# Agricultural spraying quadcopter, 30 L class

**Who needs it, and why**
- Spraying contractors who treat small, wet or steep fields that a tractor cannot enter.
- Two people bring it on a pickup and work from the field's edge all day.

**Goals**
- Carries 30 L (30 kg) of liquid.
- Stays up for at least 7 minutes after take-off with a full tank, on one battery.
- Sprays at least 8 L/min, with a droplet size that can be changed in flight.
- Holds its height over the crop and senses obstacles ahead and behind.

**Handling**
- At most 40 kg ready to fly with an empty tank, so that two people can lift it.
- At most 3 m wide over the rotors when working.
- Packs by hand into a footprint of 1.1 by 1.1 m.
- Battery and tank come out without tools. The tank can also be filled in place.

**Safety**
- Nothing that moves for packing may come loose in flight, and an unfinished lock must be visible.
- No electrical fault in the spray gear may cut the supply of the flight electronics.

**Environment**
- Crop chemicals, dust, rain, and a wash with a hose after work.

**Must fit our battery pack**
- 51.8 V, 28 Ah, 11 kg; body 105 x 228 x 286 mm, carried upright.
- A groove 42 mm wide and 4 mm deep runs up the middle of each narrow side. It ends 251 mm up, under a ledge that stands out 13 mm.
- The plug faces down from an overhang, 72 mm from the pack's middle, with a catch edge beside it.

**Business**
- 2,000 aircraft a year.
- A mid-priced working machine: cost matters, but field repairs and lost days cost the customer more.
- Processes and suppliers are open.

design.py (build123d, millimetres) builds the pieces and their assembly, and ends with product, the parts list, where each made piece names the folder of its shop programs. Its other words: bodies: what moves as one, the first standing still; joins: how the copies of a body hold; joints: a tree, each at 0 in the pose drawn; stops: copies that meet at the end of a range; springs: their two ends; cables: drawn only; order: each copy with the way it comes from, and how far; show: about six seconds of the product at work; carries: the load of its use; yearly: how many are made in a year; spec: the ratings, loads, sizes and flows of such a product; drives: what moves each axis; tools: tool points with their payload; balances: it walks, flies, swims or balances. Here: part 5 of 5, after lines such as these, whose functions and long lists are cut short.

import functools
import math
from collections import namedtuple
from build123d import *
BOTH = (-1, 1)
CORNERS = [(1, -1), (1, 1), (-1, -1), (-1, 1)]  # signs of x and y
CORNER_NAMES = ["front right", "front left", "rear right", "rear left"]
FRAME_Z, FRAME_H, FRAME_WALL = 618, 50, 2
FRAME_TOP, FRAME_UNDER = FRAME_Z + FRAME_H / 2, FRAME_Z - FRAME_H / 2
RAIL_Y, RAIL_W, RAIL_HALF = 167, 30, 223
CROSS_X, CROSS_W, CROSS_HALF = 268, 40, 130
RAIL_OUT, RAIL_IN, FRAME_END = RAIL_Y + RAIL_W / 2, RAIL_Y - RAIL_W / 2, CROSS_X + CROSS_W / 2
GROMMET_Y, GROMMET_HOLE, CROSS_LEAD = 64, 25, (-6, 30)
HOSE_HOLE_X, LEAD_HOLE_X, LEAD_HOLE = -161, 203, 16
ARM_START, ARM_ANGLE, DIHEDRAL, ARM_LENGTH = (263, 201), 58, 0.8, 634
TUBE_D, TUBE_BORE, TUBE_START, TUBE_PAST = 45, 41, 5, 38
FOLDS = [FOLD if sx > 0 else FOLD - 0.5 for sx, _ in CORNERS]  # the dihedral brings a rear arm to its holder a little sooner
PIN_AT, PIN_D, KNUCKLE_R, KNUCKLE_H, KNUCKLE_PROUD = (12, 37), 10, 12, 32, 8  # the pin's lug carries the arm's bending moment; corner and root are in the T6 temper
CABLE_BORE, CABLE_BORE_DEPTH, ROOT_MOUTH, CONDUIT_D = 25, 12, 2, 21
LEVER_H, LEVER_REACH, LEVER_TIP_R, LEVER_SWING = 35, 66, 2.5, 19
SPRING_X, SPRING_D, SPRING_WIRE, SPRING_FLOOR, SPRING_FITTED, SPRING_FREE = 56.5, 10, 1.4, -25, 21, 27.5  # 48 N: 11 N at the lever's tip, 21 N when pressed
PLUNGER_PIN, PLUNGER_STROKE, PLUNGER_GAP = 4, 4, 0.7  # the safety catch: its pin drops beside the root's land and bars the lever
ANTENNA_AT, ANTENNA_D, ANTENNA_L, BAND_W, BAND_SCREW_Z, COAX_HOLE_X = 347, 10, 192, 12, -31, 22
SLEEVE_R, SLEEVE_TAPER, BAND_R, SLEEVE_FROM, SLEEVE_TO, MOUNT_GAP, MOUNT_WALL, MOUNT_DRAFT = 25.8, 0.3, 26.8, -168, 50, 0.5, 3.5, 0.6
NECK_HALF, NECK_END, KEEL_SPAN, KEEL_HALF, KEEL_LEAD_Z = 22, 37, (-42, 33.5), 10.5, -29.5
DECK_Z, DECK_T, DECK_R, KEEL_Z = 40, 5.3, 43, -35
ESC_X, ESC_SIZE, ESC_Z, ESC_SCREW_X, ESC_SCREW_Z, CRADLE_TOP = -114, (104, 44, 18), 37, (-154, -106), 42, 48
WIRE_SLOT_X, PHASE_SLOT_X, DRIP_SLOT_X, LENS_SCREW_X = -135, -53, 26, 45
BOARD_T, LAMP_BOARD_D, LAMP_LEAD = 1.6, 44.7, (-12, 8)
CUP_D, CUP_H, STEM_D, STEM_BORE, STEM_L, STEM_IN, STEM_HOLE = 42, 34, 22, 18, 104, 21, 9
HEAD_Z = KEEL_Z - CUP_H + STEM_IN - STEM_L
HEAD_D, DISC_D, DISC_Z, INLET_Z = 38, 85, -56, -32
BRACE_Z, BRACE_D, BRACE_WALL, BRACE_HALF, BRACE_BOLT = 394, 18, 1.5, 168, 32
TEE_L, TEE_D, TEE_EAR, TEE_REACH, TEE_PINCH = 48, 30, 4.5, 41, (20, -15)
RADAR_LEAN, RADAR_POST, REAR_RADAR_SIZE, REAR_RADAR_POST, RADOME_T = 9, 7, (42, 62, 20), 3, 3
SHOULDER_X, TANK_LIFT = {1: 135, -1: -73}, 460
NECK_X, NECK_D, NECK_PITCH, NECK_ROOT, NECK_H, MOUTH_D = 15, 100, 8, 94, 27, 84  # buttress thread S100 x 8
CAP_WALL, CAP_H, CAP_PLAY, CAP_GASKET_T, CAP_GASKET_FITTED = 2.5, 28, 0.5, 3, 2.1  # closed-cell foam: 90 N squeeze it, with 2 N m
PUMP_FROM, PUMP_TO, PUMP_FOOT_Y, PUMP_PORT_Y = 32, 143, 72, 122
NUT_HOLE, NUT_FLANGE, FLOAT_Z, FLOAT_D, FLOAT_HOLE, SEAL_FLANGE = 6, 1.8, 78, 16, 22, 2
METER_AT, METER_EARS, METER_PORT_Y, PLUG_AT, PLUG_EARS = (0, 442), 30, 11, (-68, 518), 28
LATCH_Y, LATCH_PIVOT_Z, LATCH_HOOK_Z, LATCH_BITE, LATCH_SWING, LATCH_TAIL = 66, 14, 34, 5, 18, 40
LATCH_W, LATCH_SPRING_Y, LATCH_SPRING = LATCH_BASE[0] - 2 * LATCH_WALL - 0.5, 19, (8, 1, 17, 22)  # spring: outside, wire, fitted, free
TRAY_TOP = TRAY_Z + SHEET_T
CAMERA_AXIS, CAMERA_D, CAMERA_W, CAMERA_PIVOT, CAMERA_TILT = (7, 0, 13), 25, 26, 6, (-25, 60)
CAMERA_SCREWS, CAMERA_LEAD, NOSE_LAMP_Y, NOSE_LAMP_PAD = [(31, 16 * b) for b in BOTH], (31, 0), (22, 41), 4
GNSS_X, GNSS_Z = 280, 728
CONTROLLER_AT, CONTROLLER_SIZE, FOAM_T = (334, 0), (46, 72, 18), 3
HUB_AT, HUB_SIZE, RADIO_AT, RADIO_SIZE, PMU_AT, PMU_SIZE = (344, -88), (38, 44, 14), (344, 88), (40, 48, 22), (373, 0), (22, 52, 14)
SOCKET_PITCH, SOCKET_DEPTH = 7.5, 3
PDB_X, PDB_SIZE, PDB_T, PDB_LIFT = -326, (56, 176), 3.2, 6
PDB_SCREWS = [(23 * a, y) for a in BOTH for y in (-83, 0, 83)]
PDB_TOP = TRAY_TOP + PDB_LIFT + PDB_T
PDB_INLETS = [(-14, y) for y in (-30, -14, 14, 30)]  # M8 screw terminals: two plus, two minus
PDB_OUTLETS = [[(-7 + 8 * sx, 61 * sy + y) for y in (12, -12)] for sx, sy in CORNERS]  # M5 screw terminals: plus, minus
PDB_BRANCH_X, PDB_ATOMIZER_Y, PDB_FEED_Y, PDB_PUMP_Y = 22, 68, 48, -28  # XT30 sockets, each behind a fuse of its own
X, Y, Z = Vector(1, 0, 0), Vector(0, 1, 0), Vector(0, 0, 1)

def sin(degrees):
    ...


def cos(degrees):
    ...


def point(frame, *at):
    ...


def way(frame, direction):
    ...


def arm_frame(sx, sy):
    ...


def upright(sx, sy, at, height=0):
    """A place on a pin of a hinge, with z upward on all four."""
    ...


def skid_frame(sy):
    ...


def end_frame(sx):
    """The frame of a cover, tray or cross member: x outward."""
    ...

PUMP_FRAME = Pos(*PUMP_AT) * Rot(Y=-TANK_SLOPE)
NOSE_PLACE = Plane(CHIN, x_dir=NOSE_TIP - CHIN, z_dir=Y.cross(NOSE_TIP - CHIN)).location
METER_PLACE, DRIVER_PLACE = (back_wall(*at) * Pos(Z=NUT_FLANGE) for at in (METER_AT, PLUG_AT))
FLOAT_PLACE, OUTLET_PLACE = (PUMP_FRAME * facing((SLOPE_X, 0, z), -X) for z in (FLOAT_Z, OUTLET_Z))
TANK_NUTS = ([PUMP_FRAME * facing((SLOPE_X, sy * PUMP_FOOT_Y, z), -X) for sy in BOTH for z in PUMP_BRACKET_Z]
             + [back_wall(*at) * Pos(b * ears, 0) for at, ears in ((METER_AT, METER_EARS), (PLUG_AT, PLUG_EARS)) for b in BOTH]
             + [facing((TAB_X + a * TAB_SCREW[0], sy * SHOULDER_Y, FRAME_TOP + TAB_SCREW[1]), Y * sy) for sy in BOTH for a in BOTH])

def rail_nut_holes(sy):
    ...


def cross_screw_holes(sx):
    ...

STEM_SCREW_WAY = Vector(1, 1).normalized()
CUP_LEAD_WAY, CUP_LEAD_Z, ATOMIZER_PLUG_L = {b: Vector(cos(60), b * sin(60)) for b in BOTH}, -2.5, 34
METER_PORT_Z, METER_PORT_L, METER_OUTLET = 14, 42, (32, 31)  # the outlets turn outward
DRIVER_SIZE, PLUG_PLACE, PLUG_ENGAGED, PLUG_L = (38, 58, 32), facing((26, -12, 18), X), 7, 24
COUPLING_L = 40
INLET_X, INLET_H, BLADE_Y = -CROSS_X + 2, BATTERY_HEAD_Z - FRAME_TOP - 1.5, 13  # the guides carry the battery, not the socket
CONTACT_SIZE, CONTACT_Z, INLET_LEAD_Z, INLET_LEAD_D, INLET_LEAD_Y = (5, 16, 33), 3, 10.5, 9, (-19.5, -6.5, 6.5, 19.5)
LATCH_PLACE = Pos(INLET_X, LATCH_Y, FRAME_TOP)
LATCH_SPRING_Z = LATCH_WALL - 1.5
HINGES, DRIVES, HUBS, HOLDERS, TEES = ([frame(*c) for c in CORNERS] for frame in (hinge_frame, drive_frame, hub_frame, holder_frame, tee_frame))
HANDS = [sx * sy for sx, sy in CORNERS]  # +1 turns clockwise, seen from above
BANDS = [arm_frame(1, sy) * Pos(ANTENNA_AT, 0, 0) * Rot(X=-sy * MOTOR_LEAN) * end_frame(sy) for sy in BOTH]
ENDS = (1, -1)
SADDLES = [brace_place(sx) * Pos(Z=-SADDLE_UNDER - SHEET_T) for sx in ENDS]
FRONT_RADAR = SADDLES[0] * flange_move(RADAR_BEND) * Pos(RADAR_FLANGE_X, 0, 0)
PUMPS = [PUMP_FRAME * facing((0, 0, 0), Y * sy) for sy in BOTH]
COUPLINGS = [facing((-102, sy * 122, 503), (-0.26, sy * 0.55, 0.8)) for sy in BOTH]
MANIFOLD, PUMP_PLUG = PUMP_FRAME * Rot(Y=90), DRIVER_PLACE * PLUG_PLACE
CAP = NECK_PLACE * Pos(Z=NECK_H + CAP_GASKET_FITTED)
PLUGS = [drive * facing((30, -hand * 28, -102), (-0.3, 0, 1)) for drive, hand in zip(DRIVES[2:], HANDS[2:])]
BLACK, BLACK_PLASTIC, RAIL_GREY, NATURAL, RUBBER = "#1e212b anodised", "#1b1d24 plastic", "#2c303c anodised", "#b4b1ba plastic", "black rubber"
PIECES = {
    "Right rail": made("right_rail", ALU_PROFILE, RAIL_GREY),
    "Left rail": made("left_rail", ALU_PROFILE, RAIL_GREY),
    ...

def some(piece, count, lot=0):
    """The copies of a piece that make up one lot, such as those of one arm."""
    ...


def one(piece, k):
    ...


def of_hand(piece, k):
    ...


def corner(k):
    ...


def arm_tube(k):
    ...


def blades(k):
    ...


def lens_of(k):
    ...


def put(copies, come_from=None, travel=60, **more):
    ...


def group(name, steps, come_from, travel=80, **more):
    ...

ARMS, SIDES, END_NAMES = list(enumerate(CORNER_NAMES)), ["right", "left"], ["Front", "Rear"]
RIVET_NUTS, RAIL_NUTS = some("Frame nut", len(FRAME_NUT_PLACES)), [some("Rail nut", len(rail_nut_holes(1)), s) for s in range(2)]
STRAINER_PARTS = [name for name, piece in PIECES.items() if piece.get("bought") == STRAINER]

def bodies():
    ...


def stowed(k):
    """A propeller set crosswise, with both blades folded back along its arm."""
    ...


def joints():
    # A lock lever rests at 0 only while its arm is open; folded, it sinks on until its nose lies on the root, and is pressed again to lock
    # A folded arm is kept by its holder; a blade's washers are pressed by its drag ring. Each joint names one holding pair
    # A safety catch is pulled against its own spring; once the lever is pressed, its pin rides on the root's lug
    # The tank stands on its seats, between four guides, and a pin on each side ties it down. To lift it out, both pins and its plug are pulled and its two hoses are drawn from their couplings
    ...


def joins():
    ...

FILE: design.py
def frame_steps():
    def end(e):
        screws = some("Cross screw", len(cross_screw_holes(1)), e)
        return [put(f"{END_NAMES[e]} cross member-1"), put(corner(2 * e), -Y), put(corner(2 * e + 1), Y), put(screws[:4], Z), put(screws[6:], -Z),
                put(screws[4:6] + some("Grommet", 2, e) + some("Frame nut", 3, e), X * ENDS[e])]

    steps = end(0) + [put(["Right rail-1", "Left rail-1"], -X)] + group("rear end", end(1), -X)
    for s, sy in enumerate(BOTH):
        screws, here = some("Rail screw", 6, s), (s, s + 2)
        steps += [put([nut for nut, hole in zip(RAIL_NUTS[s], rail_nut_holes(sy)) if hole.along == -out], out, 20) for out in (Y, -Y, Z)]
        steps += [put(screws[:4], Y * sy), put(screws[4:], Z), put([one("Arm holder", k) for k in here], Y * sy), put([c for k in here for c in some("Holder screw", 4, k)], Y * sy, 20),
                  put([one("Battery guide", s), *(one("Tank guide", k) for k in here)], Y * -sy), put(some("Battery guide screw", 2, s) + [one("Tank guide screw", k) for k in here], Y * -sy)]
    return steps + [put(RIVET_NUTS[6:10], Z), put(RIVET_NUTS[10:], -Z), put(some("Tank seat", 4) + some("Tank channel", 2), Z), put(["Battery socket-1"] + some("Socket blade", 2), Z),
                    *(put(some(piece, 2), Z) for piece in ("Socket bush", "Socket limiter", "Socket washer")),
                    put("Latch base-1", Z), put(some("Latch screw", 2) + ["Latch spring-1"], Z), put("Battery latch-1", Z), put("Latch bolt-1", -X), put("Latch nut-1", X),
                    put(some("Seat screw", 8) + some("Channel screw", 4) + some("Battery socket screw", 2), Z), put(some("Rail buffer", 2) + some("Small grommet", 5), -Z)]


def landing_gear_steps():
    steps, radar_screws = [], some("Radar screw", 10)
    for s, sy in enumerate(BOTH):
        skid_steps = [put(one("Skid", s)), put(some("Skid sleeve", 2, s), along=one("Skid", s))]
        for k in (s, s + 2):
            up = way(TEES[k], Z)
            skid_steps += [put(one("Brace clamp", k), up, 240), put(some("Cable tie", 2, k), in_place="tied"),
                           put(of_hand("Leg socket", k), up), put(some("Socket screw", 2, k), way(skid_frame(sy), Y * sy), 25)]
        steps += group(f"{SIDES[s]} skid", skid_steps, -Z)
    steps.append(put(some("Leg bolt", 8), Z, 70))
    radars = [[put("Ground radar-1", -Z), put(radar_screws[:4], Z, 12), put("Front radar-1", way(FRONT_RADAR, -Z)), put(radar_screws[4:8], way(FRONT_RADAR, Z), 12)],
              [put("Rear radar-1", -Z), put(radar_screws[8:], Z, 12)]]
    for e, plate in enumerate(("Radar bracket-1", "Radar plate-1")):
        up = way(TEES[2 * e], Z)
        brace_steps = [put(plate), put(some("Radar nut", 2, e), -Z), *radars[e], put(one("Radar clamp", e), -X), put(one("Brace", e), Y, 220), put(some("Radar clamp screw", 2, e), Z, 32)]
        steps += group(f"{END_NAMES[e]} brace", brace_steps, None, path=[[-TEE_L * up.X, 0, -TEE_L * up.Z], [200 * ENDS[e], 0, 0]])
        steps += [put(some("Brace screw", 2, k), way(TEES[k], Y), 40) for k in (2 * e, 2 * e + 1)]
    return steps


def electronics_steps():
    steps = [put(one("Back seal", e), X * sx) for e, sx in enumerate(ENDS)] + [put("Front tray-1", X)] + group("rear tray", [put("Rear tray-1"), put(some("Board standoff", len(PDB_SCREWS)), -Z)], -X)
    steps += [put(some("Tray screw", 3, e), X * sx, 15) for e, sx in enumerate(ENDS)] + [put("Sink seal-1", -Z)]
    steps += [put(["Damping pad-1", "CAN hub-1", "Radio unit-1", "Power module-1", "Power board-1"], Z), put(["Flight controller-1"] + some("Board screw", len(PDB_SCREWS)), Z)]
    nose = [put("Front lower cover-1"), put("Cover vent-1", Z), put(["Camera yoke-1", "Camera-1"] + some("Nose lamp", 2), way(NOSE_PLACE, Z)), put(some("Camera screw", 2), way(NOSE_PLACE, -Z), 15)]
    steps += group("nose", nose, (X - Z).normalized(), 120) + group("tail", [put("Rear lower cover-1"), put("Cover vent-2", Z)], (-X - Z).normalized(), 120)
    steps += [put(some("Cover post", 8), Z), put(some("Lower cover screw", 8) + ["Heat sink-1"], -Z, 25), put(some("Heat sink screw", 2), Z)]
    steps += [put(["Front hood seal-1", "Rear hood seal-1"], Z), put("Lead seal-1", Z, 20)]
    steps += group("hood", [put("Front upper cover-1"), put("GNSS antenna-1", Z), put("GNSS nut-1", -Z, 90)], Z)
    return steps + [put("Rear upper cover-1", Z), put(some("Upper cover screw", 8), Z, 80)]


def arm_steps(k):
    fold, drive, pin_way = HINGES[k], DRIVES[k], way(upright(*CORNERS[k], PIN_AT), Z)
    along, side, up = (way(drive, axis) for axis in (X, Y, Z))
    bushes, pins, lens_screws, esc_screws, washers = some("Hinge bush", 2, k), some("Lock pin", 2, k), some("Lens screw", 2, k), some("Controller screw", 4, k), some("Blade washer", 4, k)
    steps = [put(bushes[0], way(fold, -Z), 15), put(bushes[1], way(fold, Z), 15), put(one("Hinge grommet", k), along), put(one("Arm root", k), along), put(one("Hinge pin", k), pin_way),
             put(one("Hinge washer", k), -pin_way, 15), put(one("Hinge nut", k), -pin_way, 15), put(one("Lock spring", k), way(fold, -Y), 15)]
    nuts, keys = some("Lock pin nut", 2, k), some("Tube key screw", 2, k)
    lever = [put(one("Lock lever", k)), put(one("Lock roller", k), -along, 20), put(pins[0], -pin_way, 50), put(nuts[0], pin_way, 15), put([one("Safety catch", k), one("Safety knob", k)], pin_way, 15)]
    steps += group(f"lever {k + 1}", lever, way(fold, (0.15, -1, 0)), 20) + [put(pins[1], -pin_way, 50), put(nuts[1], pin_way, 15)]
    arm = [put(arm_tube(k))]
    if k < 2:
        arm += [put(one("Antenna band", k), along, 350), put(one("Antenna washer", k), -up), put(one("Antenna", k), -up),
                put(one("Antenna screw", k), way(BANDS[k], -Y), 25)]
    arm += [put(one("Right mount half", k), -side), put(one("Lamp board", k), along), put(one("Lens ring", k), along), put(lens_of(k), along),
            put(some("Clamp limiter", 5, k), side), put(one("Left mount half", k), side), put(some("Deck limiter", 4, k), up),
            put(some("Mount bolt", 5, k), side), put(some("Mount nut", 5, k), -side), put(one("Speed controller", k), up),
            put(esc_screws[:2] + lens_screws[:1], -side), put(esc_screws[2:] + lens_screws[1:], side),
            put([one(piece, k) for piece in ("Motor base", "Motor stator", "Motor bell", "Motor shaft")] + some("Motor bearing", 2, k), up),
            put(some("Motor screw", 4, k), -up)]
    if k >= 2:
        a, across = k - 2, way(drive, STEM_SCREW_WAY)
        arm += [put(some("Cup insert", 4, a), -up, 15), put(one("Atomizer cup", a), -up), put(some("Cup bolt", 4, a), -up),
                put(one("Atomizer stem", a), -up), put([one("Atomizer motor", a), one("Atomizer disc", a)], -up),
                put([one("Cup screw", a), one("Stem screw", a)], across, 25), put(one("Atomizer plug", a), along)]
    steps += group(f"arm {k + 1}", arm, along) + [put(key, way(fold, Z * b), 15) for key, b in zip(keys, BOTH)]
    steps += [put(some("Root bolt", 2, k), pin_way), put(some("Root nut", 2, k), -pin_way, 15)]
    propeller = [put(one("Propeller hub", k), up), put(some("Pivot sleeve", 2, k) + some("Drag ring", 2, k), up), put(washers[:2], up), put(blades(k), up),
                 put(washers[2:], up), put(one("Hub plate", k), up), put(some("Hub screw", 4, k) + some("Blade bolt", 2, k), up)]
    return steps, propeller


def tank_steps():
    (nuts, screws), back = (some(piece, len(TANK_NUTS)) for piece in ("Tank nut", "Tank screw")), way(PUMP_FRAME, -X)
    steps = [put("Tank-1"), put(nuts[4:8], -X), put(nuts[:4] + ["Tank outlet-1"], back), put(["Float seal-1", "Outlet gasket-1"], back), put("Float switch-1", back, 70),
             put([one(part, 0) for part in STRAINER_PARTS], back), put(["Flow meter-1", "Pump driver-1"], -X), put(screws[4:8], -X), put("Pump plug-1", -Y)]
    for s, sy in enumerate(BOTH):
        steps += [put(nuts[8 + 2 * s:10 + 2 * s], Y * sy), put(one("Tank tab", s), Y * sy), put(screws[8 + 2 * s:10 + 2 * s], Y * sy)]
        pump = [put([f"{SIDES[s].capitalize()} pump-1", one("Pump rotor", s), one("Bleed screw", s)]), put(one("Pump seal", s), Y * -sy, 15), put(one("Pump bracket", s), -back),
                put(some("Pump screw", 2, s), -back)]
        steps += group(f"{SIDES[s]} pump", pump, Y * sy, 100)
    cap = group("cap", [put("Tank cap-1"), put("Cap gasket-1", -Z), put("Breather valve-1", Z)], Z, CAP_H, lead=NECK_PITCH, at=list(CAP.position))
    return group("tank", steps + [put(screws[:4], back)], Z, TANK_LIFT) + [put(one(piece, s), Y * sy) for piece in ("Tank pin", "Hose coupling") for s, sy in enumerate(BOTH)] + cap


# Cable ways inside the frame and the arms
LANES = {"plus": (-2.6, -5.2), "minus": (2.6, -5.2), "signal": (-6.5, 0), "extra": (5.9, -0.9), "control": (0, -1.2), "hose": (0, 4.3),
         "feed": (-5, 9), "bus": (5, 9), "pump": (0, 11)}  # across and up, in a duct
CONDUIT_SPAN = (-10, 122)  # fast in the corner's grommet, it slides in the tube and is too stiff to be pinched
SLACK_FROM, SLACK_R, SLACK_PITCH, SLACK_QUARTERS = 127, 11, {1: 45, -1: 72}, 18  # a loose helix in the tube gives the 100 mm that a fold draws out
RED_WIRE, HOSE = "red rubber", "#cfc9c4 plastic"


def spot(at, direction=None, frame=Pos(), body="frame"):
    return [body, list(point(frame, *at)), *([list(way(frame, Vector(direction).normalized()))] if direction else [])]


def backward(spots):
    return [[body, at, *([-v for v in direction] for direction in rest)] for body, at, *rest in spots[::-1]]


def through_cross(sx, sy, lane, raised=0):
    """From a cover through a grommet and along the cross member to a corner."""
    across, up = LANES[lane]
    z = FRAME_Z + min(up + raised, 7)
    return [spot((sx * (FRAME_END + 2), sy * (GROMMET_Y + 1.15 * across), z), X * -sx), spot((sx * (CROSS_X + min(across, 4.5)), sy * (GROMMET_Y + 22), z), Y * sy)]


def toward_arm(sx, sy, lane):
    across, up = LANES[lane]
    return through_cross(sx, sy, lane) + [spot((sx * (CROSS_X - 1 + 0.7 * across), sy * (RAIL_Y - 22), FRAME_Z + up), (-0.3 * sx, sy, 0))]


def through_rail(sy, lane):
    """From the rear cover round the rear corner and along a rail to the front corner."""
    across, up = LANES[lane]
    return through_cross(-1, sy, lane, 6 * (up < 0)) + [spot((-CROSS_X - across, sy * (RAIL_Y - 22), FRAME_Z + up), Y * sy),
                                                         *(spot((x, sy * (RAIL_Y + 0.8 * across), FRAME_Z + up), X) for x in (23 - CROSS_X, 0, RAIL_HALF))]


def rear_to_front(sy, lane):
    across, up = LANES[lane]
    return [*through_rail(sy, lane), spot((CROSS_X - 21, sy * (RAIL_Y + 0.7 * across), FRAME_Z + up), X), spot((CROSS_X + across, sy * (RAIL_Y - 20), FRAME_Z + up), Y * -sy),
            *backward(through_cross(1, sy, lane))]


def through_arm(k, lane, end):
    """From a corner's duct through the hinge's conduit and, coiled loosely, along the tube to x = end of the drive."""
    (across, up), pitch = LANES[lane], SLACK_PITCH[CORNERS[k][0]]
    arm, body, y = arm_frame(*CORNERS[k]), f"{CORNER_NAMES[k]} arm", -HANDS[k] * across
    coil = []
    for n in range(SLACK_QUARTERS + 1):
        r, c, s = SLACK_R * min(n, SLACK_QUARTERS - n, 2) / 2, cos(90 * n), sin(90 * n)
        coil.append(spot((SLACK_FROM + n * pitch / 4, y + r * c, up + r * s), (pitch / math.tau, -r * s, r * c), arm, body))
    return [spot((-20, y, up), X, arm), *through_hinge(k, y, up), *coil, spot((end, y, up), X, DRIVES[k], body)]


def through_hinge(k, y=0, z=0):
    arm, body = arm_frame(*CORNERS[k]), f"{CORNER_NAMES[k]} arm"
    return [spot((CONDUIT_SPAN[0], y, z), X, arm), spot((0, y, z), X, arm), spot((TUBE_START, y, z), X, arm, body), spot((CONDUIT_SPAN[1], y, z), X, arm, body)]


def to_controller(k, lane):
    return through_arm(k, lane, WIRE_SLOT_X - 30) + [spot((WIRE_SLOT_X - 4, -HANDS[k] * LANES[lane][0], ESC_Z), Z, DRIVES[k], f"{CORNER_NAMES[k]} arm")]


def from_board(pad, height):
    """Up from a pad of the power board and over toward the cross member."""
    return [spot((PDB_X + pad[0], pad[1], PDB_TOP), Z), spot((PDB_X + pad[0] + height, pad[1] + math.copysign(3, pad[1]), PDB_TOP + height), (1, math.copysign(0.4, pad[1]), 0))]


def from_branch(y):
    return [spot((PDB_X + PDB_BRANCH_X, y, PDB_TOP), Z)]


def from_module(at, size, socket, end, lift=0):
    return spot((at[0] + socket * SOCKET_PITCH, at[1] + end * (size[1] / 2 - SOCKET_DEPTH), TRAY_TOP + lift + size[2] / 2), Y * end)


def into_cross(sx, d):
    """Up through the hole under a cross member, and out by its grommet."""
    frame = end_frame(sx)
    return [spot((CROSS_X + CROSS_LEAD[0] + d, CROSS_LEAD[1], FRAME_UNDER), Z, frame), spot((CROSS_X - 3, GROMMET_Y - 16, FRAME_Z - 3 + d), (0.2, 1, 0.3), frame), spot((FRAME_END + 2, GROMMET_Y, FRAME_Z + d), X, frame)]

# Supply rails
#   51.8 V, 185 A in loaded hover, 490 A for seconds: battery (its button switches and fuses the pack) > blade socket > two 21 mm2 silicone leads
#     and two 250 A terminals a pole > power board.
#   51.8 V, 41 A, 115 A for seconds, from 160 A terminals to each speed controller (120 A) on its own two 10 AWG silicone leads;
#     it feeds its motor's three phases, and its lamp board with 12 V, 0.06 A.
#   51.8 V, 10 A at most to each atomizer, each behind its own 15 A fuse.
#   51.8 V, 6 A at most to the pump driver, behind its own 10 A fuse.
#   51.8 V, 1.2 A to the power module, twice: one feed through each rail, each behind its own 5 A fuse; either one alone runs the flight electronics.
#   12 V 3 A and 5 V 3 A from the power module to the flight controller, which passes them to radio and camera, satellite receiver, CAN hub and radars.
# Signals: flight controller > each speed controller; CAN hub > radars, and by isolated ports each atomizer's plug and the pump driver's plug.
# The pump driver reads the flow meter and the float switch.
# The rotors have no brake or encoder. Radio disarm, signal timeout and the battery's button stop the drives.
# Leads end in keyed plugs, the phases in bullet plugs inside the tube, the heavy leads in booted ring lugs; plugs and lugs are not drawn
def cables():
    found = []

    def cable(d, spots, finish=RUBBER):
        found.append({"d": d, "finish": finish, "through": spots})

    controller = functools.partial(from_module, CONTROLLER_AT, CONTROLLER_SIZE, lift=FOAM_T)
    hub, radio, power = (functools.partial(from_module, at, size) for at, size in ((HUB_AT, HUB_SIZE), (RADIO_AT, RADIO_SIZE), (PMU_AT, PMU_SIZE)))
    over, on_tank = TRAY_TOP + 30, functools.partial(spot, body="tank")
    for (x, y), lead_y in zip(PDB_INLETS, INLET_LEAD_Y):
        level = [spot((lead_x, lead_y, FRAME_TOP + INLET_LEAD_Z), -X) for lead_x in (INLET_X - CONTACT_SIZE[1] / 2, PDB_X + x + 40)]
        cable(INLET_LEAD_D, level + [spot((PDB_X + x, y, PDB_TOP), -Z)], RED_WIRE if y < 0 else RUBBER)
    for k, (sx, sy) in enumerate(CORNERS):
        on_arm = functools.partial(spot, frame=DRIVES[k], body=f"{CORNER_NAMES[k]} arm")
        for pad, lane, finish in zip(PDB_OUTLETS[k], ("plus", "minus"), (RED_WIRE, RUBBER)):
            cable(5, from_board(pad, 17) + (through_rail(sy, lane) if sx > 0 else toward_arm(sx, sy, lane)) + to_controller(k, lane), finish)
        way_back = toward_arm(1, sy, "signal") if sx > 0 else backward(rear_to_front(sy, "signal")[4:]) + [spot((-RAIL_HALF, sy * (RAIL_Y + 3), FRAME_Z), -X)]
        cable(3, [controller(-1.5 + sx / 2, sy)] + way_back + to_controller(k, "signal"))
        cable(CONDUIT_D, through_hinge(k), BLACK_PLASTIC)  # corrugated conduit NW 17
        for y in (-4.5, 0, 4.5):
            start, end = WIRE_SLOT_X + 8, PHASE_SLOT_X + 3
            cable(4, [on_arm((start, y, ESC_Z), -Z), on_arm((start + 18, y, 13), X), on_arm((end - 18, y, 13), X), on_arm((end, y, ESC_Z), Z), on_arm((end, y, DECK_Z), Z)])
        cable(2, [on_arm((WIRE_SLOT_X + 2, 5, ESC_Z), -Z), on_arm((WIRE_SLOT_X + 22, 13, 7), X), on_arm((0, 13, 7), X), on_arm((TUBE_PAST, LAMP_LEAD[1], -LAMP_LEAD[0]), X)])
        if sx > 0:
            at = ANTENNA_AT - ARM_LENGTH
            start = [radio(-1.5, -1), spot((318, 55, over - 10), (-1, 0, 0.3))] if sy > 0 else [radio(-0.5, -1), spot((336, 44, over), -Y), spot((322, -50, over), (-0.4, -1, 0))]
            cable(2, start + toward_arm(1, sy, "extra") + through_arm(k, "extra", at - 10) + [on_arm((at + COAX_HOLE_X, 0, -TUBE_D / 2), -Z), on_arm((at + 6.5, 0, BAND_SCREW_Z - 9), -X)])
        else:
            side = HANDS[k]
            drop = [on_arm((DRIP_SLOT_X, -side * 6, -TUBE_D / 2), (0.4, 0, -1)), on_arm((KEEL_SPAN[1], 0, KEEL_LEAD_Z), (1, 0, -0.5)), on_arm((DRIP_SLOT_X + 22, -side * 36, -92), -Z), on_arm((0, 0, 0), Z, frame=PLUGS[k - 2])]  # in one sleeve
            cable(4.5, from_branch(sy * PDB_ATOMIZER_Y) + toward_arm(sx, sy, "extra") + through_arm(k, "extra", 4) + drop)
            x = HUB_AT[0] + (sy / 2 - 1) * SOCKET_PITCH
            start = [hub(sy / 2 - 1, -1), spot((x, -118, over - 14), Z), spot((x, -104, over - 4), Y)] + [spot((318, 36, over + 4), Y)] * (sy > 0)
            cable(2, start + backward(rear_to_front(sy, "control")[4:]) + [spot((-RAIL_HALF, sy * (RAIL_Y + 5), FRAME_Z - 3), -X)] + through_arm(k, "control", 4) + drop)
            out = CUP_LEAD_WAY[-side]
            cable(4.5, [on_arm((0, 0, ATOMIZER_PLUG_L), Z, frame=PLUGS[k - 2]), *(on_arm(out * r + Z * (KEEL_Z + CUP_LEAD_Z), -out) for r in (CUP_D / 2, 6)),
                      on_arm((0, 0, KEEL_Z - 13), -Z), on_arm((0, 0, HEAD_Z + 18), -Z)])
            coupling, meter, port = COUPLINGS[k - 2], METER_PLACE * Pos(Z=METER_PORT_Z), PUMPS[k - 2] * Pos(0, -sy * 40, PUMP_PORT_Y)
            cable(8, [spot((0, 0, COUPLING_L), Z, coupling), spot((HOSE_HOLE_X + 3.5, sy * RAIL_Y, FRAME_UNDER - 4), (-0.7, 0, 1)), spot((HOSE_HOLE_X - 50, sy * RAIL_Y, FRAME_Z + 4), -X),
                      *through_arm(k, "hose", -4), on_arm((DRIP_SLOT_X, 0, -SLEEVE_R), -Z), on_arm((DRIP_SLOT_X, 0, HEAD_Z + INLET_Z + 12), -Z)], HOSE)
            cable(10, [on_tank((-sy * METER_OUTLET[0], METER_OUTLET[1], 0), X * -sy, meter), on_tank((-87, sy * 76, 474), (-0.3, sy, 0.15)), on_tank((0, 0, 0), Z, coupling)], HOSE)
            cable(10, [on_tank((0, 0, 0), Y * -sy, port), on_tank((-96, sy * 80, 352), (-0.2, -sy, 0)), on_tank((-sy * METER_PORT_Y, -METER_PORT_L, 0), Y, meter)], HOSE)
            into_driver = [on_tank((0, -DRIVER_SIZE[1] / 2, 13), Y, DRIVER_PLACE)] if sy < 0 else [on_tank((-69, 20, PLUG_AT[1] + 8), -Y), on_tank((-DRIVER_SIZE[0] / 2, 8, 13), X, DRIVER_PLACE)]
            cable(4, [on_tank((10, -sy * 21, 60), Y * -sy, PUMPS[k - 2]), on_tank((-66, sy * 58, 410), Z), on_tank((-66, sy * 58, 466), Z)] + into_driver)
    cable(3, [on_tank((0, 0, 9 + SEAL_FLANGE), Z, FLOAT_PLACE), on_tank((-67, 0, 390), Z), on_tank((0, -14, 3), Y, METER_PLACE)])
    cable(3, [on_tank((0, 14, 3), Y, METER_PLACE), on_tank((4, 44, 3), (0.4, 1, 0), METER_PLACE), on_tank((-DRIVER_SIZE[0] / 2, -8, 13), X, DRIVER_PLACE)])
    pump_lead = [spot((0, 0, PLUG_L), Z, PUMP_PLUG, "pump plug"), spot((-48, -148, 487), (1, -0.1, 0.2)), spot((LEAD_HOLE_X - 22, -RAIL_Y, FRAME_UNDER - 16), (1, 0, 0.5)),
                 spot((LEAD_HOLE_X, -RAIL_Y, FRAME_UNDER + 1), (1, 0, 1.1))]  # supply and signal in one sleeve, as far as the rail
    supply = from_branch(PDB_PUMP_Y) + [spot((PDB_X + PDB_BRANCH_X - 3, PDB_PUMP_Y - 18, PDB_TOP + 24), -Y)] + through_rail(-1, "pump")[:-1]
    cable(5, pump_lead + [spot((LEAD_HOLE_X + 8, -RAIL_Y, FRAME_Z - 5), Z), spot((LEAD_HOLE_X - 8, -RAIL_Y, FRAME_Z + LANES["pump"][1]), -X)] + backward(supply))
    cable(2, pump_lead + [spot((CROSS_X - 28, -RAIL_Y, FRAME_Z - 13), X), spot((CROSS_X, 28 - RAIL_Y, FRAME_Z - 8), Y), *backward(through_cross(1, -1, "plus")),
                          spot((330, -62, over - 9), X), spot((358, -102, over - 7), -Y), spot((357, -116, over - 15), -Z), *backward([hub(1.5, -1)])])
    for sy in BOTH:
        cable(3.5, from_branch(sy * PDB_FEED_Y) + rear_to_front(sy, "feed") + [spot((345, sy * 53, TRAY_TOP + 7), X), *backward([power(-0.5, sy)])])
    rear_leg, front_leg = (functools.partial(spot, frame=TEES[k]) for k in (2, 1))
    cable(3, [spot((8, -REAR_RADAR_SIZE[1] / 2, -16), -Y, SADDLES[1]), spot((-281, -90, BRACE_Z), (0, -1, 0.5)), rear_leg((17, 0, 60), Z), rear_leg((17, 0, 110), Z), spot((-266, -90, 555), Y), into_cross(-1, 0)[0],
              *rear_to_front(-1, "bus")[1:], spot((316, -56, TRAY_TOP + 14), (1, 0.3, -0.3)), *backward([hub(-1.5, 1)])])
    for n, start in enumerate((spot((18, 36, -20), Y, SADDLES[0]), spot((56, 38, -11), Y, FRONT_RADAR))):
        cable(3, [start, spot((313, 90, BRACE_Z + 40 * n), (0, 1, 0.5)), front_leg((17, 4 * n - 2, 70), Z), front_leg((17, 4 * n - 2, 110), Z), spot((264 + 4 * n, 90, 555), -Y), *into_cross(1, 4 * n - 2),
                  spot((330 + 6 * n, 30, over + 4), -Y), spot((336 + 8 * n, -30, over + 4), -Y), *backward([hub(n - 0.5, 1)])])
    for first, second, y in ((controller(2, -1), power(0.5, -1), -48), (controller(2, 1), power(0.5, 1), 48)):
        cable(2.5, [first, spot((363, y, TRAY_TOP + 14), X), *backward([second])])
    cable(2.5, [controller(1, -1), *backward([hub(1.5, 1)])])
    cable(2.5, [controller(1, 1), *backward([radio(0.5, -1)])])
    cable(2.5, [spot(CAMERA_LEAD, -Z, NOSE_PLACE), spot((378, 14, over - 6), (-1, 1, 0)), spot((360, 42, over - 10), Y), *backward([radio(1.5, -1)])])
    cable(3, [controller(0, 1), spot((330, 52, over), Z), spot((300, 20, 680), (-0.5, -0.5, 0.7)), spot((GNSS_X, 0, GNSS_Z - 11), Z)])
    return found


def all_arms(joint, value):
    return {f"{name} {joint}": value for name in CORNER_NAMES}


def spraying(turns):
    return {**all_arms("rotor", 360 * turns), **{f"{side} {unit}": 720 * turns for side in SIDES for unit in ("atomizer", "pump")}}


STOWED = {joint: value for k, _ in ARMS for joint, value in stowed(k).items()}

product = {
    "name": "Spraying quadcopter, 30 L",
    "yearly": 2000,
    "pieces": PIECES,
    "bodies": bodies(),
    "joins": joins(),
    "joints": joints(),
    "stops": [stop for k, name in ARMS for stop in (
        {"joint": f"{name} fold", "at": 0, "between": [one("Arm root", k), corner(k)]},
        {"joint": f"{name} fold", "at": FOLDS[k], "between": [arm_tube(k), one("Arm holder", k)]},
        {"joint": f"{name} lock", "at": 0, "between": [one("Lock roller", k), corner(k)]},
        {"joint": f"{name} lock", "at": LEVER_SWING, "between": [one("Lock lever", k), arm_tube(k)]})]
             + [{"joint": "battery latch", "at": at, "between": ["Battery latch-1", "Latch base-1"]} for at in (0, LATCH_SWING)]
             + [{"joint": "battery", "at": 0, "between": ["Battery-1", "Battery guide-1"]}],
    "springs": [{"copy": one("Lock spring", k), "from": [f"{name} arm", list(point(HINGES[k], SPRING_X, SPRING_FLOOR, 0))],
                 "to": [f"{name} lever", list(point(HINGES[k], SPRING_X, SPRING_FLOOR - SPRING_FITTED, 0))]} for k, name in ARMS]
               + [{"copy": "Latch spring-1", "from": ["frame", list(point(LATCH_PLACE, 0, LATCH_SPRING_Y, LATCH_SPRING_Z))],
                   "to": ["battery latch", list(point(LATCH_PLACE, 0, LATCH_SPRING_Y, LATCH_SPRING_Z + LATCH_SPRING[2]))]}],
    # A disc throws off 5 L/min at 14,000 rpm with 0.22 N m.
    "drives": [*({"joint": f"{name} rotor", "by": [one("Motor stator", k), one("Motor bell", k)], "rated": 8.8, "peak": 15.2, "speed": 21000} for k, name in ARMS),
               *({"joint": f"{side} atomizer", "by": [one("Atomizer motor", k), one("Atomizer disc", k)], "rated": 0.24, "peak": 0.3, "speed": 84000} for k, side in enumerate(SIDES)),
               *({"joint": f"{side} pump", "by": [f"{side.capitalize()} pump-1", one("Pump rotor", k)], "rated": 0.06, "peak": 0.15, "speed": 48000} for k, side in enumerate(SIDES)),
               {"joint": "camera tilt", "by": ["Camera yoke-1", "Camera-1"], "rated": 0.02, "peak": 0.06, "speed": 300}],
    "tools": [{"on": "Tank-1", "at": [70, 0, 540], "payload_kg": 30}],
    "carries": [{"on": ["Tank-1"], "newtons": 300}],
    "balances": True,  # it flies
    "cables": cables(),
    "order": (frame_steps() + landing_gear_steps() + [step for k, _ in ARMS for step in arm_steps(k)[0]] + electronics_steps() + tank_steps()
              + [step for k, _ in ARMS for step in arm_steps(k)[1]] + [put("Battery-1", Z, 420)]),
    "show": [{"move": all_arms("catch", PLUNGER_STROKE), "seconds": 0.2},
             {"move": {**STOWED, **all_arms("lock", LEVER_SWING)}, "seconds": 0.6},
             *({"move": {f"{end} {side} fold": angle for side in SIDES}, "seconds": 0.7} for end, angle in (("front", FOLDS[0]), ("rear", FOLDS[-1]), ("rear", 0), ("front", 0))),
             {"move": {**dict.fromkeys(STOWED, 0), **all_arms("lock", 0)}, "seconds": 0.6},
             {"move": all_arms("catch", 0), "seconds": 0.2},
             {"light": True, "seconds": 0.2},
             {"move": {**spraying(6), "camera tilt": CAMERA_TILT[1]}, "seconds": 3, "steady": True}],
    "spec": {"grams": 36000,
             "volts": 51.8,
             "flows": [{"of": "water", "bar": 0.05, "in": list(point(OUTLET_PLACE, 0, 0, 2)), "out": list(point(pump, 0, -sy * 38, PUMP_PORT_Y))} for sy, pump in zip(BOTH, PUMPS)]},
}
